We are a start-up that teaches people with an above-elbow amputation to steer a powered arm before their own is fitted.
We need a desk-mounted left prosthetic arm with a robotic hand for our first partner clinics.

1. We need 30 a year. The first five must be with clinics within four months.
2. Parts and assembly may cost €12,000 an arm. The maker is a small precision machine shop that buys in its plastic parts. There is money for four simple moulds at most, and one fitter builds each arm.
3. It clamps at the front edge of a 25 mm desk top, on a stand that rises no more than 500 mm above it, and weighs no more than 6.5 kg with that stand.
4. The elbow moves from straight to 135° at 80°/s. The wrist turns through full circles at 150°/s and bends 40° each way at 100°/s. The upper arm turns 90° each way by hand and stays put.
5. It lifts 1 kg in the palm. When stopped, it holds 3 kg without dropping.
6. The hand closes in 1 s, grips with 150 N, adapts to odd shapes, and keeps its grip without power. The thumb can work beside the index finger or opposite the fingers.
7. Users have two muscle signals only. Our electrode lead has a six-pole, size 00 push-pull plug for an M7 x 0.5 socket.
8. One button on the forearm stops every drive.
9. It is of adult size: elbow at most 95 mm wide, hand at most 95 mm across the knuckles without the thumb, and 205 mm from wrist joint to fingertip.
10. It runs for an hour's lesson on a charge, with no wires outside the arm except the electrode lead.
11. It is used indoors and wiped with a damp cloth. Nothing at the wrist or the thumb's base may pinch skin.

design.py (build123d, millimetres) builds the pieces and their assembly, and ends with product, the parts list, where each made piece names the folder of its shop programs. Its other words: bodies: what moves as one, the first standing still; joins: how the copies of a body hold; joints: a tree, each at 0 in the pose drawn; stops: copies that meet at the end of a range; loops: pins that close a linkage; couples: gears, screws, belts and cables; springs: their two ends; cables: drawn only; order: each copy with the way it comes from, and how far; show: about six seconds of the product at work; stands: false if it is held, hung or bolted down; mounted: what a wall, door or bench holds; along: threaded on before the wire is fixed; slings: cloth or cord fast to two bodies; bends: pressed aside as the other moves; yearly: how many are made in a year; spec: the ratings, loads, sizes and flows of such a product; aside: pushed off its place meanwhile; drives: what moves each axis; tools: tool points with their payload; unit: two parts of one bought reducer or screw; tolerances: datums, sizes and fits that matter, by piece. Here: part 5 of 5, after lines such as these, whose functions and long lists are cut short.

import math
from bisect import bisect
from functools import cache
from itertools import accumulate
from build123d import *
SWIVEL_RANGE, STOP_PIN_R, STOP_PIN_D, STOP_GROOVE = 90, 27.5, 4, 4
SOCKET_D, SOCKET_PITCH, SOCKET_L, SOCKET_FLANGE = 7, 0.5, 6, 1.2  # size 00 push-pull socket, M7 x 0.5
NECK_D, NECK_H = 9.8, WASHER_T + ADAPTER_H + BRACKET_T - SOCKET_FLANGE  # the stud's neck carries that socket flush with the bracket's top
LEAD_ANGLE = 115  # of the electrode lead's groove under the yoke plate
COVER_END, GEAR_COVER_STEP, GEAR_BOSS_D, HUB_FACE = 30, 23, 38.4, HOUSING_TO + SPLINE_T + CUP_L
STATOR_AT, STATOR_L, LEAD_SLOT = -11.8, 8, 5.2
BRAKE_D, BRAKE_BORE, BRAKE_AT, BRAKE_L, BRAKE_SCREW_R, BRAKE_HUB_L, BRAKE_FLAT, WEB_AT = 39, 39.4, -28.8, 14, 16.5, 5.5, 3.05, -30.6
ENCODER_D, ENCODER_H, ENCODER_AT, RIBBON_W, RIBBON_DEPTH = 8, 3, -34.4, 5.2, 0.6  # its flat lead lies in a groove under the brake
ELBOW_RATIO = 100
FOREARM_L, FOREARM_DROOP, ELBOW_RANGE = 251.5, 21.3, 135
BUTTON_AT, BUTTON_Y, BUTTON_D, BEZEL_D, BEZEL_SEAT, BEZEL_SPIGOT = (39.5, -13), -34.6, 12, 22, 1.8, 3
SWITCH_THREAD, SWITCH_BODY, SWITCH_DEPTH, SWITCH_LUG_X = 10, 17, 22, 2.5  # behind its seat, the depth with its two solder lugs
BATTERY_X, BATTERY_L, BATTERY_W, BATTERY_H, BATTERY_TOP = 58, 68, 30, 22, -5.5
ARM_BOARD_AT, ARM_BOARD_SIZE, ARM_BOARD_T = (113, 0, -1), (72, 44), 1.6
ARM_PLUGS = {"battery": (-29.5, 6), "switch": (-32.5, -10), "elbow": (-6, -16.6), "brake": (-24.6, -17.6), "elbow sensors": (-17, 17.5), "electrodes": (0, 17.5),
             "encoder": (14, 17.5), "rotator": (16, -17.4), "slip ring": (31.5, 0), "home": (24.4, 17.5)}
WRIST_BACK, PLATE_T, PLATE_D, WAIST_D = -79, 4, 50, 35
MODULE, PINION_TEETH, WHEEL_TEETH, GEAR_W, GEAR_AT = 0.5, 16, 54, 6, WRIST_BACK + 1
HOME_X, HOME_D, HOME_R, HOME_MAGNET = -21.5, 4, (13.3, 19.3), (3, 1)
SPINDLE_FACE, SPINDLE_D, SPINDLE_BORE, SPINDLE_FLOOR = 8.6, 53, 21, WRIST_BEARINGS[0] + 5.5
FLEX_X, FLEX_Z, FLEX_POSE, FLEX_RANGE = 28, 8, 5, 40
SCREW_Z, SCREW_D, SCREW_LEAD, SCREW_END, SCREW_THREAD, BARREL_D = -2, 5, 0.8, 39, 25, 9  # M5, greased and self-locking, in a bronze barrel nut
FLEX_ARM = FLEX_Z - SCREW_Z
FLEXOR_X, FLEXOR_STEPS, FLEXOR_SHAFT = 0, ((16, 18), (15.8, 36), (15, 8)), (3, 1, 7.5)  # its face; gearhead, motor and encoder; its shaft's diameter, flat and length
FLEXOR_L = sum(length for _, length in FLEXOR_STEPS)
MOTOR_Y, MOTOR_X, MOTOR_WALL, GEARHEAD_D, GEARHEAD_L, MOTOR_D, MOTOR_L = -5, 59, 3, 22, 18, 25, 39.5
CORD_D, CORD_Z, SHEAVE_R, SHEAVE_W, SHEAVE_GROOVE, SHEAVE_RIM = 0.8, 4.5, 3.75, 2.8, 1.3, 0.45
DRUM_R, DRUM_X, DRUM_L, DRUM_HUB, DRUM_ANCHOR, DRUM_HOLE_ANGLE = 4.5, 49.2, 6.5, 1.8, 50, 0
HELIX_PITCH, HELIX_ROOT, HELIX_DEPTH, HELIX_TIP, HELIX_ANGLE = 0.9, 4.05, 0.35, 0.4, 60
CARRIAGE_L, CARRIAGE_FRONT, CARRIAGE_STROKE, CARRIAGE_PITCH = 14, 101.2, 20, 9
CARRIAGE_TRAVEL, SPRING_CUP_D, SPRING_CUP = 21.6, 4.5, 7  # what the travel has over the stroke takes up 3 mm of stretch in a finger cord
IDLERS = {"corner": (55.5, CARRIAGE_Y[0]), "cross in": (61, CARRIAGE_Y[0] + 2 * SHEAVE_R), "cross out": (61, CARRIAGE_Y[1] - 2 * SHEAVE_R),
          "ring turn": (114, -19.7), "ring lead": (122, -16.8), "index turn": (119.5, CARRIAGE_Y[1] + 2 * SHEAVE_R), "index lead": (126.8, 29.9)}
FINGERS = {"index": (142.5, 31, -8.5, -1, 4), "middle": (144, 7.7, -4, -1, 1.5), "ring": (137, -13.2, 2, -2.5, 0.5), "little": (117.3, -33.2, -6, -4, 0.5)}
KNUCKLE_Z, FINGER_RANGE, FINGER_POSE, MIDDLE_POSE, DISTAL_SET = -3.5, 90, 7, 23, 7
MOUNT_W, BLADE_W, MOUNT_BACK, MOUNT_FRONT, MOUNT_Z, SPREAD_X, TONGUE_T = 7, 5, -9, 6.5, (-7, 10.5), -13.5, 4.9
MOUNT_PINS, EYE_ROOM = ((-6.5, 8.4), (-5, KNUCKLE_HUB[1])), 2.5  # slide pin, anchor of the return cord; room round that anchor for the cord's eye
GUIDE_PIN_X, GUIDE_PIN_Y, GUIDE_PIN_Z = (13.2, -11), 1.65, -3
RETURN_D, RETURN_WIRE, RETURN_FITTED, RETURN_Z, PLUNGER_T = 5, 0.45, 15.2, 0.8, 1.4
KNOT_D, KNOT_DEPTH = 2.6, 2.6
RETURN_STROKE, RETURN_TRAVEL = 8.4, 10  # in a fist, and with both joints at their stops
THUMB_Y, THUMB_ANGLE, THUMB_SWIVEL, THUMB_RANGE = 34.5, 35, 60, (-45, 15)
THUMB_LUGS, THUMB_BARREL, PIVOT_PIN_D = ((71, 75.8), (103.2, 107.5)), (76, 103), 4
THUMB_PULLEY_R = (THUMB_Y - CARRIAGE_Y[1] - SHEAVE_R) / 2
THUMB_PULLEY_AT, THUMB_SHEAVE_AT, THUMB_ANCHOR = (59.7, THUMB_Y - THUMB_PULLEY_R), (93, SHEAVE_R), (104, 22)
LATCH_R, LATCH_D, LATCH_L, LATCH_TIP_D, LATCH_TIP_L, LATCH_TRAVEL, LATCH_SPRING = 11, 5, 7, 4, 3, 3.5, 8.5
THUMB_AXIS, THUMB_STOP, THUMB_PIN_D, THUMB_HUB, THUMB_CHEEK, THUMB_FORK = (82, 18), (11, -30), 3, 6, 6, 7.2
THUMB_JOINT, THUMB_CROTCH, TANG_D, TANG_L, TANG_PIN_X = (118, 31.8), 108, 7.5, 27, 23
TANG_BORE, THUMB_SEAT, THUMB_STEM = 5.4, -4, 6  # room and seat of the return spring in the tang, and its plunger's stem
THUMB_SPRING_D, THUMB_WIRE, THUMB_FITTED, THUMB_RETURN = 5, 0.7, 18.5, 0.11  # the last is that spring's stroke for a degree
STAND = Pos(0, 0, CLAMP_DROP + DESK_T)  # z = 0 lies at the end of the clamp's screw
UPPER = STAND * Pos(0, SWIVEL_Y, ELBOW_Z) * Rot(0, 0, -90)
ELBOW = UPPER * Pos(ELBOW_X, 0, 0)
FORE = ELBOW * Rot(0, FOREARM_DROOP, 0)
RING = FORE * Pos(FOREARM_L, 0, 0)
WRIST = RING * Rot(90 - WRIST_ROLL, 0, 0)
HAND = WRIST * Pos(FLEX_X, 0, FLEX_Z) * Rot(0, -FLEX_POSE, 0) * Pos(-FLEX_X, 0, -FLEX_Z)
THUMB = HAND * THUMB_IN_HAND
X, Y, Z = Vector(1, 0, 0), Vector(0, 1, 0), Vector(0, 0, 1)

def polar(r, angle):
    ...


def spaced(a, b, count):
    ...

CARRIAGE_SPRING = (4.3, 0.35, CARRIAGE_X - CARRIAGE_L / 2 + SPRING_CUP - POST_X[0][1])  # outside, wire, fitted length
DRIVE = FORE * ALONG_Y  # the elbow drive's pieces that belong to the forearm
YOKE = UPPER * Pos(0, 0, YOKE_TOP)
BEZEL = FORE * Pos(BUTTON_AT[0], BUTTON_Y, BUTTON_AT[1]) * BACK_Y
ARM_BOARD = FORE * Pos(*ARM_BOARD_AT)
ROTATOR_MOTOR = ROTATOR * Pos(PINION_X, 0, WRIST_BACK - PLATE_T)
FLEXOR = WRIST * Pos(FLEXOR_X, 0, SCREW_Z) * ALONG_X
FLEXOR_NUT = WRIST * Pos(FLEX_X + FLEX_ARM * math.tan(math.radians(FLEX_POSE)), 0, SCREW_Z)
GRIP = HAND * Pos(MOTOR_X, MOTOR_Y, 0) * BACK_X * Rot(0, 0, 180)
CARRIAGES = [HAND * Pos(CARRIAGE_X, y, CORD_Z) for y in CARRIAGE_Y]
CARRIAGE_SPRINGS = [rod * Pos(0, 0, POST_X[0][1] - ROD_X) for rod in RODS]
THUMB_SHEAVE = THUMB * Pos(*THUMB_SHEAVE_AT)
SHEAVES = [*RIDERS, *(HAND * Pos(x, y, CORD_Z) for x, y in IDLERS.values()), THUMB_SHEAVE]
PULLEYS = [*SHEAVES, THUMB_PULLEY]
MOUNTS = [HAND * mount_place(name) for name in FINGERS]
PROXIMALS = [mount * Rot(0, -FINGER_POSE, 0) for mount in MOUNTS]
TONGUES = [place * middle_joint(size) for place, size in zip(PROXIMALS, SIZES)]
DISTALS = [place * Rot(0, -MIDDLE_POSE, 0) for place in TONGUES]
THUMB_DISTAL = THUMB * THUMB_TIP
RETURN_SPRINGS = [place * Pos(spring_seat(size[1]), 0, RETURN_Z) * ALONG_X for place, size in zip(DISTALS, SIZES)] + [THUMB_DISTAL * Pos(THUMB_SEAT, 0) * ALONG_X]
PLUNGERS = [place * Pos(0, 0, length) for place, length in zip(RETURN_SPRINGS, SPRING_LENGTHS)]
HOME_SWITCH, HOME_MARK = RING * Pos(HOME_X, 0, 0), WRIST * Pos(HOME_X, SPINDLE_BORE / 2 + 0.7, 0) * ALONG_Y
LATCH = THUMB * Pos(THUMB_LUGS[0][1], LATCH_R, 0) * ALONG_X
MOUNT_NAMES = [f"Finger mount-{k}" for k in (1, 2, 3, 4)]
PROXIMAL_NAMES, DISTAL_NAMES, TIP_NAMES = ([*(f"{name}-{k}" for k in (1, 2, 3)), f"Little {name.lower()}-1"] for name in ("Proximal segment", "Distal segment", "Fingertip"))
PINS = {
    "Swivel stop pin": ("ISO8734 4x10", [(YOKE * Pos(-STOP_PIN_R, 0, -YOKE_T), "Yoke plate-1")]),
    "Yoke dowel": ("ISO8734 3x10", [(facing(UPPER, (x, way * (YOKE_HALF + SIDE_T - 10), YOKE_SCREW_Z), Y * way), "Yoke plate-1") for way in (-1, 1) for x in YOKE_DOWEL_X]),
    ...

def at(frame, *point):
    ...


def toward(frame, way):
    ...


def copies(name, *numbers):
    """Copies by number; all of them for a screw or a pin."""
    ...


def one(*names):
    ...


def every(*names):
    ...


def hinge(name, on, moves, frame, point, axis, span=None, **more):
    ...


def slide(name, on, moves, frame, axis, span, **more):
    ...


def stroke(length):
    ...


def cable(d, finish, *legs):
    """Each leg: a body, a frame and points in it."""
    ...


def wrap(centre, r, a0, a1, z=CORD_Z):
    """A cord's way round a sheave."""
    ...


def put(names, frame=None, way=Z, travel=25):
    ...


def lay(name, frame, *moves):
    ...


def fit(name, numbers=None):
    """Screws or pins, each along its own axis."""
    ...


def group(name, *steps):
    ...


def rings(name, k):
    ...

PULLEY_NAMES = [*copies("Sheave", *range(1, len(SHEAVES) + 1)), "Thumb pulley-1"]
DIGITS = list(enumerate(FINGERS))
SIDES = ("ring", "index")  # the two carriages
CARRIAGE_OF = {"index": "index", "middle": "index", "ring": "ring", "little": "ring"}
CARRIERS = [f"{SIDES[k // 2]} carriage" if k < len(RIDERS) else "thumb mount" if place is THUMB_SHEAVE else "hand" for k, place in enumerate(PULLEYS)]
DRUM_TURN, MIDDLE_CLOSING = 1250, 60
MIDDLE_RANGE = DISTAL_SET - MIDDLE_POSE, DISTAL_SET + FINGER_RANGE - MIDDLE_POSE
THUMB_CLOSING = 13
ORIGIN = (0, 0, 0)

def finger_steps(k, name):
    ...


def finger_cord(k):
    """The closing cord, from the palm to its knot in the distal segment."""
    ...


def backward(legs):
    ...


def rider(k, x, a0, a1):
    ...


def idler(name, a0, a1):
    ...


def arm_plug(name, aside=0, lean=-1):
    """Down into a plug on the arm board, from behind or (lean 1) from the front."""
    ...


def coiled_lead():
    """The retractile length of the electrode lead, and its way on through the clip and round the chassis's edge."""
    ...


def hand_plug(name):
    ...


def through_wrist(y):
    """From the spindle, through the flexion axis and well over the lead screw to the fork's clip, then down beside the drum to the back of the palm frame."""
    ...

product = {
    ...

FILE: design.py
    "joins": [
        ["Inner cap-1", "Idle plate-1", "snap"], ["Outer cap-1", "Side plate-1", "snap"], ["Shaft seal-1", "Elbow housing-1", "press"],
        ["Cable clip-1", "Wrist fork-1", "glue"], ["Lead grommet-1", "Wrist yoke-1", "glue"], ["Home switch-1", "Wrist housing-1", "glue"], ["Home magnet-1", "Wrist spindle-1", "glue"],
        ["Pinion bush-1", "Rotator plate-1", "press"], ["Hollow pivot-1", "Palm frame-1", "press"], ["Latch button-1", "Thumb latch-1", "press"],
        ["Encoder magnet-1", "Idle plate-1", "glue"], ["Elbow encoder-1", "End cover-1", "glue"], ["Elbow stator-1", "Elbow housing-1", "glue"], ["Elbow rotor-1", "Rotor shaft-1", "glue"],
        ["Bezel-1", "Inner shell-1", "glue"], ["Lead clip-1", "Chassis-1", "glue"], ["Wrist pinion-1", "Rotator motor shaft-1", "glue"],
        # The slip ring's rotor floats in a soft sleeve, which turns it and pulls off it
        ["Slip ring stator-1", "Rotator plate-1", "glue"], ["Slip ring sleeve-1", "Wrist wheel-1", "glue"], ["Slip ring rotor-1", "Slip ring sleeve-1", "press"],
        *([f"Pivot bearing inner ring-{k}", shaft, "press"] for k, shaft in enumerate(one("Output hub", "Wrist spindle", "Wrist spindle"), 1)), ["Idle bearing inner ring-1", "End cover-1", "press"],
        *([f"{name} bearing inner ring-1", "Rotor shaft-1", "press"] for name in ("Rotor", "Nose")), ["Rotor bearing inner ring-2", "Cord drum-1", "press"],
        *([ring, "Lead screw-1", "press"] for ring in copies("Thrust bearing inner ring", 1, 2)),
        *([f"Pivot bearing outer ring-{k}", host, "press"] for k, host in enumerate(one("Gear cover", "Wrist housing", "Wrist housing"), 1)), ["Idle bearing outer ring-1", "Idle plate-1", "press"],
        ["Rotor bearing outer ring-1", "Elbow housing-1", "press"], ["Nose bearing outer ring-1", "Output hub-1", "press"], ["Rotor bearing outer ring-2", "Wrist fork-1", "press"],
        *([f"Sheave bush-{k}", name, "press"] for k, name in enumerate(PULLEY_NAMES, 1)),
        *([pin, f"{SIDES[k // 2].title()} idler cover-1", "press"] for k, pin in enumerate(copies("Idler pin"))),
        *([pin, one("Corner guard", "Thumb guard")[k // 2], "press"] for k, pin in enumerate(copies("Pulley pin"))),
        *([f"{pin}-{k}", host, "press"] for pin, (_, places) in PINS.items() for k, (_, host) in enumerate(places, 1)),
        *([f"Spread pad-{k + 1}", "Palm frame-1", "glue"] for k, _ in DIGITS), *([TIP_NAMES[k], DISTAL_NAMES[k], "glue"] for k, _ in DIGITS),
        ["Wrist gaiter-1", "Wrist spindle-1", "snap"], ["Wrist gaiter-1", "Gaiter ring-1", "snap"], ["Gaiter ring-1", "Wrist fork-1", "glue"],
        ["Wrist gaiter-1", "Palm shell-1", "snap"], ["Wrist gaiter-1", "Back shell-1", "snap"],
    ],
    "joints": [
        hinge("swivel", "stand", "upper arm", UPPER, ORIGIN, Z, (-SWIVEL_RANGE, SWIVEL_RANGE), holds_by=one("Friction washer", "Yoke plate")),
        hinge("elbow", "upper arm", "forearm", ELBOW, ORIGIN, -Y, (FOREARM_DROOP - 90, FOREARM_DROOP - 90 + ELBOW_RANGE)),
        hinge("elbow rotor", "forearm", "elbow rotor", ELBOW, ORIGIN, -Y),
        hinge("wrist rotation", "forearm", "wrist", RING, ORIGIN, X),
        hinge("rotator pinion", "forearm", "rotator pinion", ROTATOR_MOTOR, ORIGIN, Z),
        hinge("wrist flexion", "wrist", "hand", WRIST, (FLEX_X, 0, FLEX_Z), -Y, (-FLEX_RANGE - FLEX_POSE, FLEX_RANGE - FLEX_POSE)),
        slide("flexor nut", "wrist", "flexor nut", FLEXOR_NUT, X, [round(FLEX_ARM * (math.tan(math.radians(a)) - math.tan(math.radians(FLEX_POSE))), 3) for a in (-FLEX_RANGE, FLEX_RANGE)]),
        hinge("lead screw", "wrist", "lead screw", FLEXOR, ORIGIN, Z),
        hinge("grip", "hand", "drum", GRIP, ORIGIN, Z, stroke(DRUM_TURN)),
        *(slide(f"{name} carriage", "hand", f"{name} carriage", place, -X, (stroke(CARRIAGE_STROKE)[0], CARRIAGE_TRAVEL + stroke(CARRIAGE_STROKE)[0])) for name, place in zip(SIDES, CARRIAGES)),
        *(hinge(f"pulley {k}", carrier, f"pulley {k}", place, ORIGIN, Z) for k, (carrier, place) in enumerate(zip(CARRIERS, PULLEYS), 1) if carrier != "thumb mount"),
        *(joint for k, name in DIGITS for joint in (
            hinge(f"{name} spread", "hand", f"{name} mount", MOUNTS[k], (SPREAD_X, 0, MOUNT_Z[0]), Z, FINGERS[name][3:], holds_by=[f"Spread pad-{k + 1}", MOUNT_NAMES[k]]),
            hinge(f"{name} knuckle", f"{name} mount", f"{name} proximal", PROXIMALS[k], ORIGIN, -Y, stroke(FINGER_RANGE)),
            hinge(f"{name} middle joint", f"{name} proximal", f"{name} distal", DISTALS[k], ORIGIN, -Y, MIDDLE_RANGE),
            slide(f"{name} plunger", f"{name} distal", f"{name} plunger", PLUNGERS[k], -Z, (stroke(RETURN_STROKE)[0], RETURN_TRAVEL + stroke(RETURN_STROKE)[0])))),
        hinge("thumb swivel", "hand", "thumb mount", THUMB, (THUMB_AXIS[0], 0, 0), X, (0, THUMB_SWIVEL), holds_by=one("Thumb latch", "Palm frame"), after={"thumb latch": LATCH_TRAVEL - 0.1}),
        slide("thumb latch", "thumb mount", "thumb latch", LATCH, Z, (0, LATCH_TRAVEL)),
        hinge(f"pulley {len(SHEAVES)}", "thumb mount", f"pulley {len(SHEAVES)}", THUMB_SHEAVE, ORIGIN, Z),
        hinge("thumb closing", "thumb mount", "thumb", THUMB, (*THUMB_AXIS, 0), -Z, THUMB_RANGE, after={"thumb latch": LATCH_TRAVEL - 0.1, "thumb swivel": THUMB_SWIVEL}),
        slide("thumb plunger", "thumb", "thumb plunger", PLUNGERS[4], -Z, [round(a * THUMB_RETURN, 2) for a in THUMB_RANGE]),
    ],
    "stops": [
        *({"joint": "swivel", "at": a, "between": one("Swivel stop pin", "Adapter")} for a in (-SWIVEL_RANGE, SWIVEL_RANGE)),
        *({"joint": f"{name} {joint}", "at": a, "between": [f"{pin}-{k + 1}", hosts[k]]} for k, name in DIGITS
          for joint, pin, hosts, ends in (("knuckle", "Knuckle stop pin", MOUNT_NAMES, stroke(FINGER_RANGE)), ("middle joint", "Middle stop pin", PROXIMAL_NAMES, MIDDLE_RANGE)) for a in ends),
        *({"joint": "thumb swivel", "at": a, "between": ["Thumb mount-1", f"Swivel limit pin-{k}"]} for k, a in ((1, 0), (2, THUMB_SWIVEL))),
        *({"joint": "thumb closing", "at": a, "between": one("Thumb stop pin", "Thumb mount")} for a in THUMB_RANGE),
        {"joint": "wrist flexion", "at": FLEX_RANGE - FLEX_POSE, "between": one("Wrist fork", "Wrist stop pin")},
    ],
    "loops": [{"between": ["hand", "flexor nut"], "type": "slot", "at": at(FLEXOR_NUT, *ORIGIN), "axis": toward(WRIST, Y), "along": toward(HAND, Z)}],
    "couples": [
        {"follows": "elbow rotor", "drive": "elbow", "ratio": -ELBOW_RATIO, "between": one("Wave generator", "Flexspline"), "unit": True},
        {"follows": "rotator pinion", "drive": "wrist rotation", "ratio": -WHEEL_TEETH / PINION_TEETH, "between": one("Wrist pinion", "Wrist wheel")},
        {"follows": "lead screw", "drive": "flexor nut", "ratio": -360 / SCREW_LEAD, "between": one("Lead screw", "Flexor nut")},
        *({"follows": f"{name} carriage", "drive": "grip", "ratio": CARRIAGE_STROKE / DRUM_TURN, "cable": True} for name in SIDES),
        *({"follows": f"{name} {joint}", "drive": f"{CARRIAGE_OF[name]} carriage", "ratio": turn / CARRIAGE_STROKE, "cable": True}
          for name in FINGERS for joint, turn in (("knuckle", FINGER_RANGE), ("middle joint", MIDDLE_CLOSING))),
        *({"follows": f"{name} plunger", "drive": f"{name} knuckle", "ratio": RETURN_STROKE / FINGER_RANGE, "cable": True} for name in FINGERS),
        {"follows": "thumb closing", "drive": "grip", "ratio": THUMB_CLOSING / DRUM_TURN, "cable": True},
        {"follows": "thumb plunger", "drive": "thumb closing", "ratio": THUMB_RETURN, "cable": True},
    ],
    "bends": [*([f"Spread pad-{k + 1}", MOUNT_NAMES[k]] for k, _ in DIGITS), *(["Wrist gaiter-1", copy] for copy in one("Thumb mount", "Latch button"))],  # those two push the ball of the thumb along as they swivel

    "slings": [["Wrist gaiter-1", "wrist", "thumb"]],
    "springs": [
        *({"copy": f"Carriage spring-{k + 1}", "from": ["hand", at(place, *ORIGIN)], "to": [f"{SIDES[k // 2]} carriage", at(place, 0, 0, CARRIAGE_SPRING[2])]} for k, place in enumerate(CARRIAGE_SPRINGS)),
        *({"copy": f"Return spring-{k + 1}", "from": [f"{name} distal", at(RETURN_SPRINGS[k], *ORIGIN)], "to": [f"{name} plunger", at(PLUNGERS[k], *ORIGIN)]} for k, name in DIGITS),
        {"copy": "Thumb spring-1", "from": ["thumb", at(RETURN_SPRINGS[4], *ORIGIN)], "to": ["thumb plunger", at(PLUNGERS[4], *ORIGIN)]},
        {"copy": "Latch spring-1", "from": ["thumb mount", at(LATCH, 0, 0, LATCH_L + LATCH_TRAVEL)], "to": ["thumb latch", at(LATCH, 0, 0, LATCH_L + LATCH_TRAVEL - LATCH_SPRING)]},
    ],
    "drives": [
        {"joint": "elbow", "by": one("Elbow stator", "Elbow rotor"), "rated": 12, "peak": 28, "speed": 80, "brake": True},
        {"joint": "wrist rotation", "by": one("Rotator motor", "Rotator motor shaft"), "rated": 2, "peak": 3.4, "speed": 150},
        # 1.2 Nm at 100 degrees a second ask 9 W of the motor, through screw (0.29) and gearhead (0.8). It is rated for running 40% of the time; without pause it gives 0.83 Nm.
        {"joint": "wrist flexion", "by": one("Flexor motor", "Flexor motor shaft"), "rated": 1.3, "peak": 1.4, "speed": 100},
        # At its peak the cord pulls 190 N, for a power grip of about 150 N.
        {"joint": "grip", "by": one("Grip motor", "Grip motor shaft"), "rated": 0.45, "peak": 0.85, "speed": 1425},
    ],
    "tools": [{"on": "Palm shell-1", "at": at(HAND, 110, 0, 30), "payload_kg": 1}],
    # Rails: 11.1 V, 10 A peak, from the battery through a fuse and a power transistor on the arm board, with a 13 V suppressor. The main switch is the stop button. Behind a 2 A fuse it
    #   feeds that transistor's gate, so it cuts every drive, and the brake's own line, so the brake falls in even while the sinking arm feeds the rail.
    #   3.3 V, 0.15 A, from a regulator on each board. The hand takes 11.1 V, 4 A, through its own fuse, on two pairs of the slip ring's ways, and CAN on the third.
    # Charging: 12.6 V, 0.5 A, from a charger that plugs in in place of the electrodes, by two more cores of their lead, a diode and a fuse; the main switch may be off.
    # Arm board: elbow motor (8 A peak) on its three-phase bridge, by the motor lead; Hall sensors by their own lead; brake (1.3 A for 0.2 s, then pulsed to 0.4) on a low-side switch with diode;
    #   elbow encoder on SPI; rotator motor (2.5 A peak) on an H-bridge, its encoder in the same lead; the rotator's home switch on a digital input, by its own lead; two skin electrodes on analogue inputs.
    # Hand board: grip motor (4 A peak) and flexor motor (2 A peak) on an H-bridge each, their encoders in the same leads; together they are held to 4 A. The plugs of supply
    #   and grip motor bear 5 A a pole, on two cores of AWG 26. The flexor finds its zero against its stop; the grip finds it in a fist, and its encoder ends the paying out.
    "cables": [
        # Main cord: from the drum over both carriages to the thumb
        cable(CORD_D, "white plastic", ("drum", HAND, [(DRUM_ANCHOR + HELIX_PITCH / 2, MOTOR_Y, DRUM_R)]), idler("corner", 180, 270), rider(0, -1, -90, 90), idler("cross in", 270, 180),
              ("hand", HAND, [(IDLERS["cross in"][0] - SHEAVE_R, MOTOR_Y + y, CORD_Z) for y in (-12, 12)]), idler("cross out", 180, 90), rider(1, -1, -90, 90),
              ("hand", HAND, [*wrap(THUMB_PULLEY_AT, THUMB_PULLEY_R, 270, 90), (THUMB_LUGS[0][0], THUMB_Y, CORD_Z)]),
              ("thumb mount", THUMB, wrap(THUMB_SHEAVE_AT, SHEAVE_R, 270, 338, 0)), ("thumb", THUMB, [(THUMB_ANCHOR[0] - 0.5, THUMB_ANCHOR[1] - 1.3, 0)])),
        # Secondary cords: from one fingertip round a carriage to the next
        cable(CORD_D, "#eeb4bc plastic", *backward(finger_cord(3)), rider(0, 1, 270, 90), idler("ring turn", 270, 350), idler("ring lead", 170, 90), *finger_cord(2)),
        cable(CORD_D, "#eeb4bc plastic", *backward(finger_cord(1)), rider(1, 1, 270, 90), idler("index turn", 270, 350), idler("index lead", 170, 90), *finger_cord(0)),
        # Return cords
        *(cable(CORD_D, "red plastic", (f"{name} mount", MOUNTS[k], [(MOUNT_PINS[1][0] + 1.4, 0, MOUNT_PINS[1][1] - 0.3), (0, 0, -3.4)]),
                (f"{name} proximal", PROXIMALS[k], [(5, 0, -3.8), (10, 0, -3.8)]), (f"{name} proximal", TONGUES[k], [(GUIDE_PIN_X[1], 0, -3.8), (-4, 0, -3.6)]),
                (f"{name} distal", DISTALS[k], [(-0.5, 0, -3.3), (4.4, 0, -4.3), (8.6, 0, -0.6), (12, 0, RETURN_Z - 0.2)]), (f"{name} plunger", PLUNGERS[k], [(0, 0, -3), (0, 0, PLUNGER_T - KNOT_DEPTH)])) for k, name in DIGITS),
        cable(CORD_D, "red plastic", ("thumb mount", THUMB, wrap(THUMB_AXIS, THUMB_HUB + CORD_D / 2, 180, 105, 0)), ("thumb", THUMB, [(THUMB_CROTCH - 4, THUMB_JOINT[1] - 1.3, 0)]),
              ("thumb", THUMB_DISTAL, [(-7, -0.3, 0), (THUMB_SEAT, 0, 0)]), ("thumb plunger", PLUNGERS[4], [(0, 0, -THUMB_STEM), (0, 0, PLUNGER_T - KNOT_DEPTH)])),
        # Battery and main switch, two cores each
        *(cable(2, colour, ("forearm", FORE, [(92, y - 4, BATTERY_TOP), (84, y - 4.5, -3.6), (69, y - 5, -3.4), (63.6, y + 0.5, 0), (69, 6 + y, 3.1)]),
                ("forearm", ARM_BOARD, [(ARM_PLUGS["battery"][0], ARM_PLUGS["battery"][1] + y, ARM_BOARD_T + 2.5)])) for colour, y in (("red rubber", -2.5), ("black rubber", 2.5))),
        *(cable(1.2, "red rubber", ("forearm", BEZEL, [(way * SWITCH_LUG_X, y, BEZEL_SEAT - SWITCH_DEPTH + 1) for y in (1, 3)]),
                ("forearm", FORE, [(44 + way, -20 - way, -6 - way), (52, -24, -3 - way), (66, -20 + way, 5 - way)]), arm_plug("switch", way)) for way in (-1, 1)),
        # Elbow: motor, Hall sensors, brake, encoder
        cable(3, "black rubber", ("forearm", FORE, [(17.5, STATOR_AT - 1.5, -1), (27, -13.4, -1), (50, -14, -2), (62, -16, -1), (78, -23.5, 6), (94, -24, 14)]), arm_plug("elbow")),
        cable(1.8, "grey rubber", ("forearm", FORE, [(17.5, STATOR_AT - 1.5, 1.6), (25.5, -13, 1.6), (34, -8, -1.5), (46, 6, -2.6), (54, 18, -2), (62, 21, 1), (80, 22, 9)]), arm_plug("elbow sensors")),
        cable(1.5, "blue rubber", ("forearm", FORE, [(BRAKE_D / 2, -22, 0), (28, -21.5, -0.5), (50, -19, -1.5), (62, -20, 2), (76, -19, 10)]), arm_plug("brake")),
        cable(0.4, "grey rubber", ("forearm", FORE, [(0, ENCODER_AT + ENCODER_H, 0), (0.6, -30, 0), *((x, BRAKE_AT - RIBBON_DEPTH / 2, 0) for x in (2.5, 5, 17, 19.6)), (21, -27.6, 0), (21.6, -25, 0),
                                                     (26, -23.6, 1), (31, -17, 0.8), (37, -6, -1), (45, 7, -1.4), (53, 20, -1), (62, 24, 2), (90, 25, 9), (112, 23, 14)]), arm_plug("encoder")),
        # Electrodes and charger: down the stud and round the gear cover, which winds on 47 mm over the elbow's range; the coil that gives it works between 14 and 61 mm long
        cable(1.6, "grey rubber", ("upper arm", YOKE, [(0, 0, NECK_H - SOCKET_L - 4), (0, 0.5, 0), (*polar(1.5, LEAD_ANGLE), -3.4), *((*polar(r, LEAD_ANGLE), -4.3) for r in (4.5, 25)), (-13.5, 27.5, -7)]), ("upper arm", ELBOW, [(-24, 27.8, 14)]),
              ("forearm", FORE, [*((x, 27.8, z) for x, z in (polar(GEAR_BOSS_D / 2 + 1.2, a) for a in spaced(190, 290, 6))), (24, 27.5, -15), (52, 25.5, -13.8), (70, 23.5, -13.4), *coiled_lead()]), arm_plug("electrodes", lean=1)),
        # Rotator, its home switch, and the slip ring's fixed side
        cable(2.4, "black rubber", ("forearm", ROTATOR_MOTOR, [(-2, -9.3, -62)]), ("forearm", FORE, [(110, -14.5, 20.5), (119, -16.5, 19.5)]), arm_plug("rotator")),
        cable(1.2, "grey rubber", ("forearm", HOME_SWITCH, [(0, 0, HOME_R[1]), (-1.5, 0, 22.5), (-8, 1.5, 24)]), ("forearm", FORE, [(200, 13, 20), (186, 17.5, 19.5), (166, 17.5, 19.5), (150, 17.5, 17)]),
              arm_plug("home", lean=1)),
        cable(2.6, "black rubber", ("forearm", FORE, [(FOREARM_L + WRIST_BACK - 20, 0, -3), (150.8, 0, -5), (151, 0, -8), (153, 0, -14), (149, 0, -19)]),
              ("forearm", ARM_BOARD, [(*ARM_PLUGS["slip ring"], z) for z in (-11, 0)])),
        # Through the wrist: supply and bus, and the flexor's lead
        cable(2.6, "black rubber", ("wrist", WRIST, [(WRIST_BACK + 5, 0, 0), (SPINDLE_FLOOR - 0.5, 0, 1), (SPINDLE_FLOOR + 2.4, -1, 6)]), *through_wrist(-1), ("hand", HAND, [(72, 3, -14)]), hand_plug("bus")),
        cable(2, "grey rubber", ("wrist", WRIST, [(FLEXOR_X - FLEXOR_L, 1.3, 2), (FLEXOR_X - FLEXOR_L - 2, 1.3, 5.5)]), *through_wrist(1.3), ("hand", HAND, [(72, 5.6, -16.3), (87, 3, -14)]), hand_plug("flexor")),
        cable(3, "black rubber", ("hand", HAND, [(MOTOR_X + GEARHEAD_L + MOTOR_L - 4, MOTOR_Y + 6.5, -8.8), (110.5, 4, -11)]), hand_plug("grip")),
    ],
    "order": [
        *(finger_steps(k, name) for k, name in DIGITS),
        *(group(f"pulley {k}", put(name), put(f"Sheave bush-{k}", place, Z, 8)) for k, (name, place) in enumerate(zip(PULLEY_NAMES, PULLEYS), 1)),
        group("thumb", put("Thumb mount-1"), put(f"@pulley {len(SHEAVES)}", THUMB, -Y, 15), *fit("Thumb sheave pin"), put("Latch spring-1", THUMB, -X), put("Thumb latch-1", THUMB, -X),
              put("Thumb proximal-1", THUMB, Y, 30), *fit("Thumb hinge pin"), *fit("Thumb stop pin"), *fit("Thumb pin"),
              put("Thumb spring-1", THUMB, X, 30), put("Thumb plunger-1", THUMB, X, 30), put("Thumb distal-1", THUMB, X, 35), *fit("Thumb joint pin")),
        *(group(f"{name} carriage", put(f"Carriage-{k + 1}"), put(f"@pulley {2 * k + 1}", HAND, -X, 12), put(f"@pulley {2 * k + 2}", HAND, X, 12), *fit("Carriage pin", (2 * k + 1, 2 * k + 2)),
                put(copies("Carriage spring", 2 * k + 1, 2 * k + 2), HAND, -X, 12)) for k, name in enumerate(SIDES)),
        group("drum", put("Cord drum-1"), put(rings("Rotor", 2), HAND, -X, 8)),
        group("fork", put("Wrist fork-1"), put("@drum", HAND, X, 8), put("Cable clip-1", HAND, Z, 8), put("Gaiter ring-1", HAND, X, 10)),
        group("hand", put("@thumb"), {**put("Palm frame-1", THUMB, -Y, 40), "aside": {"Thumb latch-1": [(LATCH_TIP_L + 0.2) * v for v in toward(THUMB, X)]}},
              put("Hollow pivot-1", HAND, -X, 15), lay("Thumb pivot pin-1", HAND, X * 8.5, Z * 10), *fit("Swivel limit pin"), put("Latch button-1", HAND, -X, 15),
              put(one("Grip motor", "Grip motor shaft"), HAND, Z, 30), *fit("Grip motor screw"), put("Drum guard-1", HAND, -X), *(put(f"@{name} carriage", HAND, Z) for name in SIDES), *fit("Guide rod"),
              *fit("Idler pin"), *(put(f"@pulley {k}", HAND, Z, 15) for k, carrier in enumerate(CARRIERS, 1) if carrier == "hand"),
              put(one("Corner guard", "Thumb guard"), HAND, Z, 15), *fit("Pulley pin"), *(put(cover, HAND, Z, 15) for cover in one("Ring idler cover", "Index idler cover")),
              *(put(f"Spread pad-{k + 1}", MOUNTS[k], X, 10) for k, _ in DIGITS), *(put(f"@{name} finger", HAND, -Z, 45) for name in FINGERS), put(copies("Shoulder screw", 1, 2, 3, 4), HAND, -Z, 15),
              put("Hand board-1", HAND, -Z), *fit("Hand board screw"), *fit("Fork dowel"), put("@fork", HAND, -X), *fit("Fork screw")),
        group("lead screw", put("Lead screw-1"), put(rings("Thrust", 1), WRIST, -X, 10), put(rings("Thrust", 2), WRIST, X, 40)),
        group("flexor", put("Wrist yoke-1"), *fit("Wrist stop pin"), put("@lead screw", WRIST, -X, 45), put(one("Flexor motor", "Flexor motor shaft"), WRIST, -X), *fit("Flexor screw"),
              put("Flexor nut-1", WRIST, X)),
        group("spindle", put("Wrist spindle-1"), put("Home magnet-1", WRIST, Y, 8)),
        group("wheel", put("Wrist wheel-1"), put("Slip ring sleeve-1", RING, -X, 8)),
        group("rotator", put("Wrist housing-1"), put(rings("Pivot", 2), RING, -X), put(rings("Pivot", 3), RING, X), put("@spindle", RING, X, 90), put("@wheel", RING, -X), *fit("Wheel screw"),
              put("Home switch-1", RING, Z)),
        group("rotator plate", put("Rotator plate-1"), put("Pinion bush-1", RING, X, 8), put(one("Rotator motor", "Rotator motor shaft"), RING, -X), *fit("Rotator motor screw"), put("Wrist pinion-1", RING, X),
              *fit("Wrist dowel"), put(one("Slip ring stator", "Slip ring rotor"), RING, -X)),
        group("rotor", put("Rotor shaft-1"), put("Elbow rotor-1", DRIVE, Z, 45)),
        group("brake end", put("End cover-1"), put("Elbow encoder-1", DRIVE, Z), put(one("Brake body", "Brake disc"), DRIVE, Z), *fit("Brake screw")),
        group("output hub", put("Output hub-1"), put(rings("Nose", 1), DRIVE, -Z)),
        group("gear end", put("Gear cover-1"), put(rings("Pivot", 1), DRIVE, Z), put("@output hub", DRIVE, Z), put("Flexspline-1", DRIVE, -Z, 30), *fit("Flexspline screw")),
        group("idle plate", put("Idle plate-1"), put("Encoder magnet-1", DRIVE, Z), put(rings("Idle", 1), DRIVE, Z)),
        group("button", put("Bezel-1"), put("Main switch-1", BEZEL, Z), put("Switch nut-1", BEZEL, -Z)),
        group("inner shell", put("Inner shell-1"), put("@button", BEZEL, Z)),
        group("chassis", put("Chassis-1"), put("Arm board-1", FORE, Z), *fit("Arm board screw"), put("@rotator plate", FORE, X, 75), *fit("Rotator plate screw"), put("@rotator", FORE, X),
              put(every("Wrist screw"), FORE, -X, 160), *fit("Lug dowel"), put("Battery-1", FORE, -Z), put("Battery cradle-1", FORE, -Z, 30), *fit("Cradle screw"), put("Lead clip-1", FORE, -Z)),
        group("arm", put("Elbow housing-1"), put("Shaft seal-1", DRIVE, -Z, 30), put(rings("Rotor", 1), DRIVE, Z), put("Elbow stator-1", DRIVE, -Z, 35), put("@rotor", DRIVE, -Z, 60),
              put("@brake end", DRIVE, -Z), *fit("End cover screw"), put("Generator shim-1", DRIVE, Z, 30), put("Circular spline-1", DRIVE, Z), put("Wave generator-1", DRIVE, Z, 30), lay("Generator clip-1", DRIVE, -X * 6, Z * 25),
              put("@gear end", DRIVE, Z, 30), *fit("Gear cover screw"), put("@chassis", FORE, Z, 60), *fit("Lug screw"),
              put("Elbow cover-1", FORE, Y, 70), *fit("Elbow cover screw"),
              put("@flexor", WRIST, X, 80), *fit("Flange screw"), put("Lead grommet-1", WRIST, X, 10), put("@hand", HAND, Z, 60), *fit("Wrist pivot pin"),
              put("Wrist gaiter-1", HAND, X, 220), put("Palm shell-1", HAND, Z, 40), *fit("Palm shell screw"), put("Back shell-1", HAND, -Z, 40), *fit("Back shell screw")),
        group("swivel", put("Yoke plate-1"), *fit("Swivel stop pin"), put("Friction washer-1", STAND), put("Adapter-1", STAND), put("Thrust washer-1", STAND),
              put("Keyed washer-1", STAND), put("Disc spring-1", STAND), put("Swivel nut-1", STAND), put("Electrode socket-1", STAND)),
        group("desk jaw", put("Clamp jaw-1"), put(copies("Clamp screw", 1, 2), STAND, Z, 45)),
        put("Base-1"), put("Column-1", STAND, -Y), put("@desk jaw", STAND, Y), *fit("Foot screw"), put("Top bracket-1", STAND, -Y), *fit("Upper head screw"), *fit("Lower head screw"),
        put("@swivel", STAND, -Z), *fit("Adapter screw"), put("@arm", STAND, -Z, 40), put("@idle plate", UPPER, -Y), put("Side plate-1", UPPER, Y),
        *fit("Yoke dowel"), *fit("Yoke screw"), *fit("Output hub screw"), put("Inner cap-1", UPPER, -Y), put("Outer cap-1", UPPER, Y),
        put("@inner shell", FORE, -Y, 60), put("Outer shell-1", FORE, Y, 60), *fit("Shell screw"), put(every("Shell post screw"), FORE, -Z, 40),
    ],
    "show": [
        {"move": {"elbow": -25, "wrist flexion": -15, "grip": stroke(DRUM_TURN)[0]}, "seconds": 1.2},
        {"move": {"wrist flexion": 0, "grip": 915}, "seconds": 1},
        {"move": {"elbow": 55, "wrist rotation": -75, "wrist flexion": 20, "swivel": 25}, "seconds": 1.6},
        {"move": {"elbow": 10, "wrist rotation": 80, "wrist flexion": 0, "swivel": 0}, "seconds": 1.4},
        {"move": {"elbow": 0, "wrist rotation": 0, "grip": 0}, "seconds": 1.2},
    ],
    "tolerances": {"together": [["Yoke plate", "Side plate"], ["Yoke plate", "Idle plate"]]},
    "stands": False,
    "mounted": ["Base-1", *copies("Clamp screw", 1, 2)],
    "spec": {"grams": 6100, "volts": 11.1},  # estimated from the pieces
}
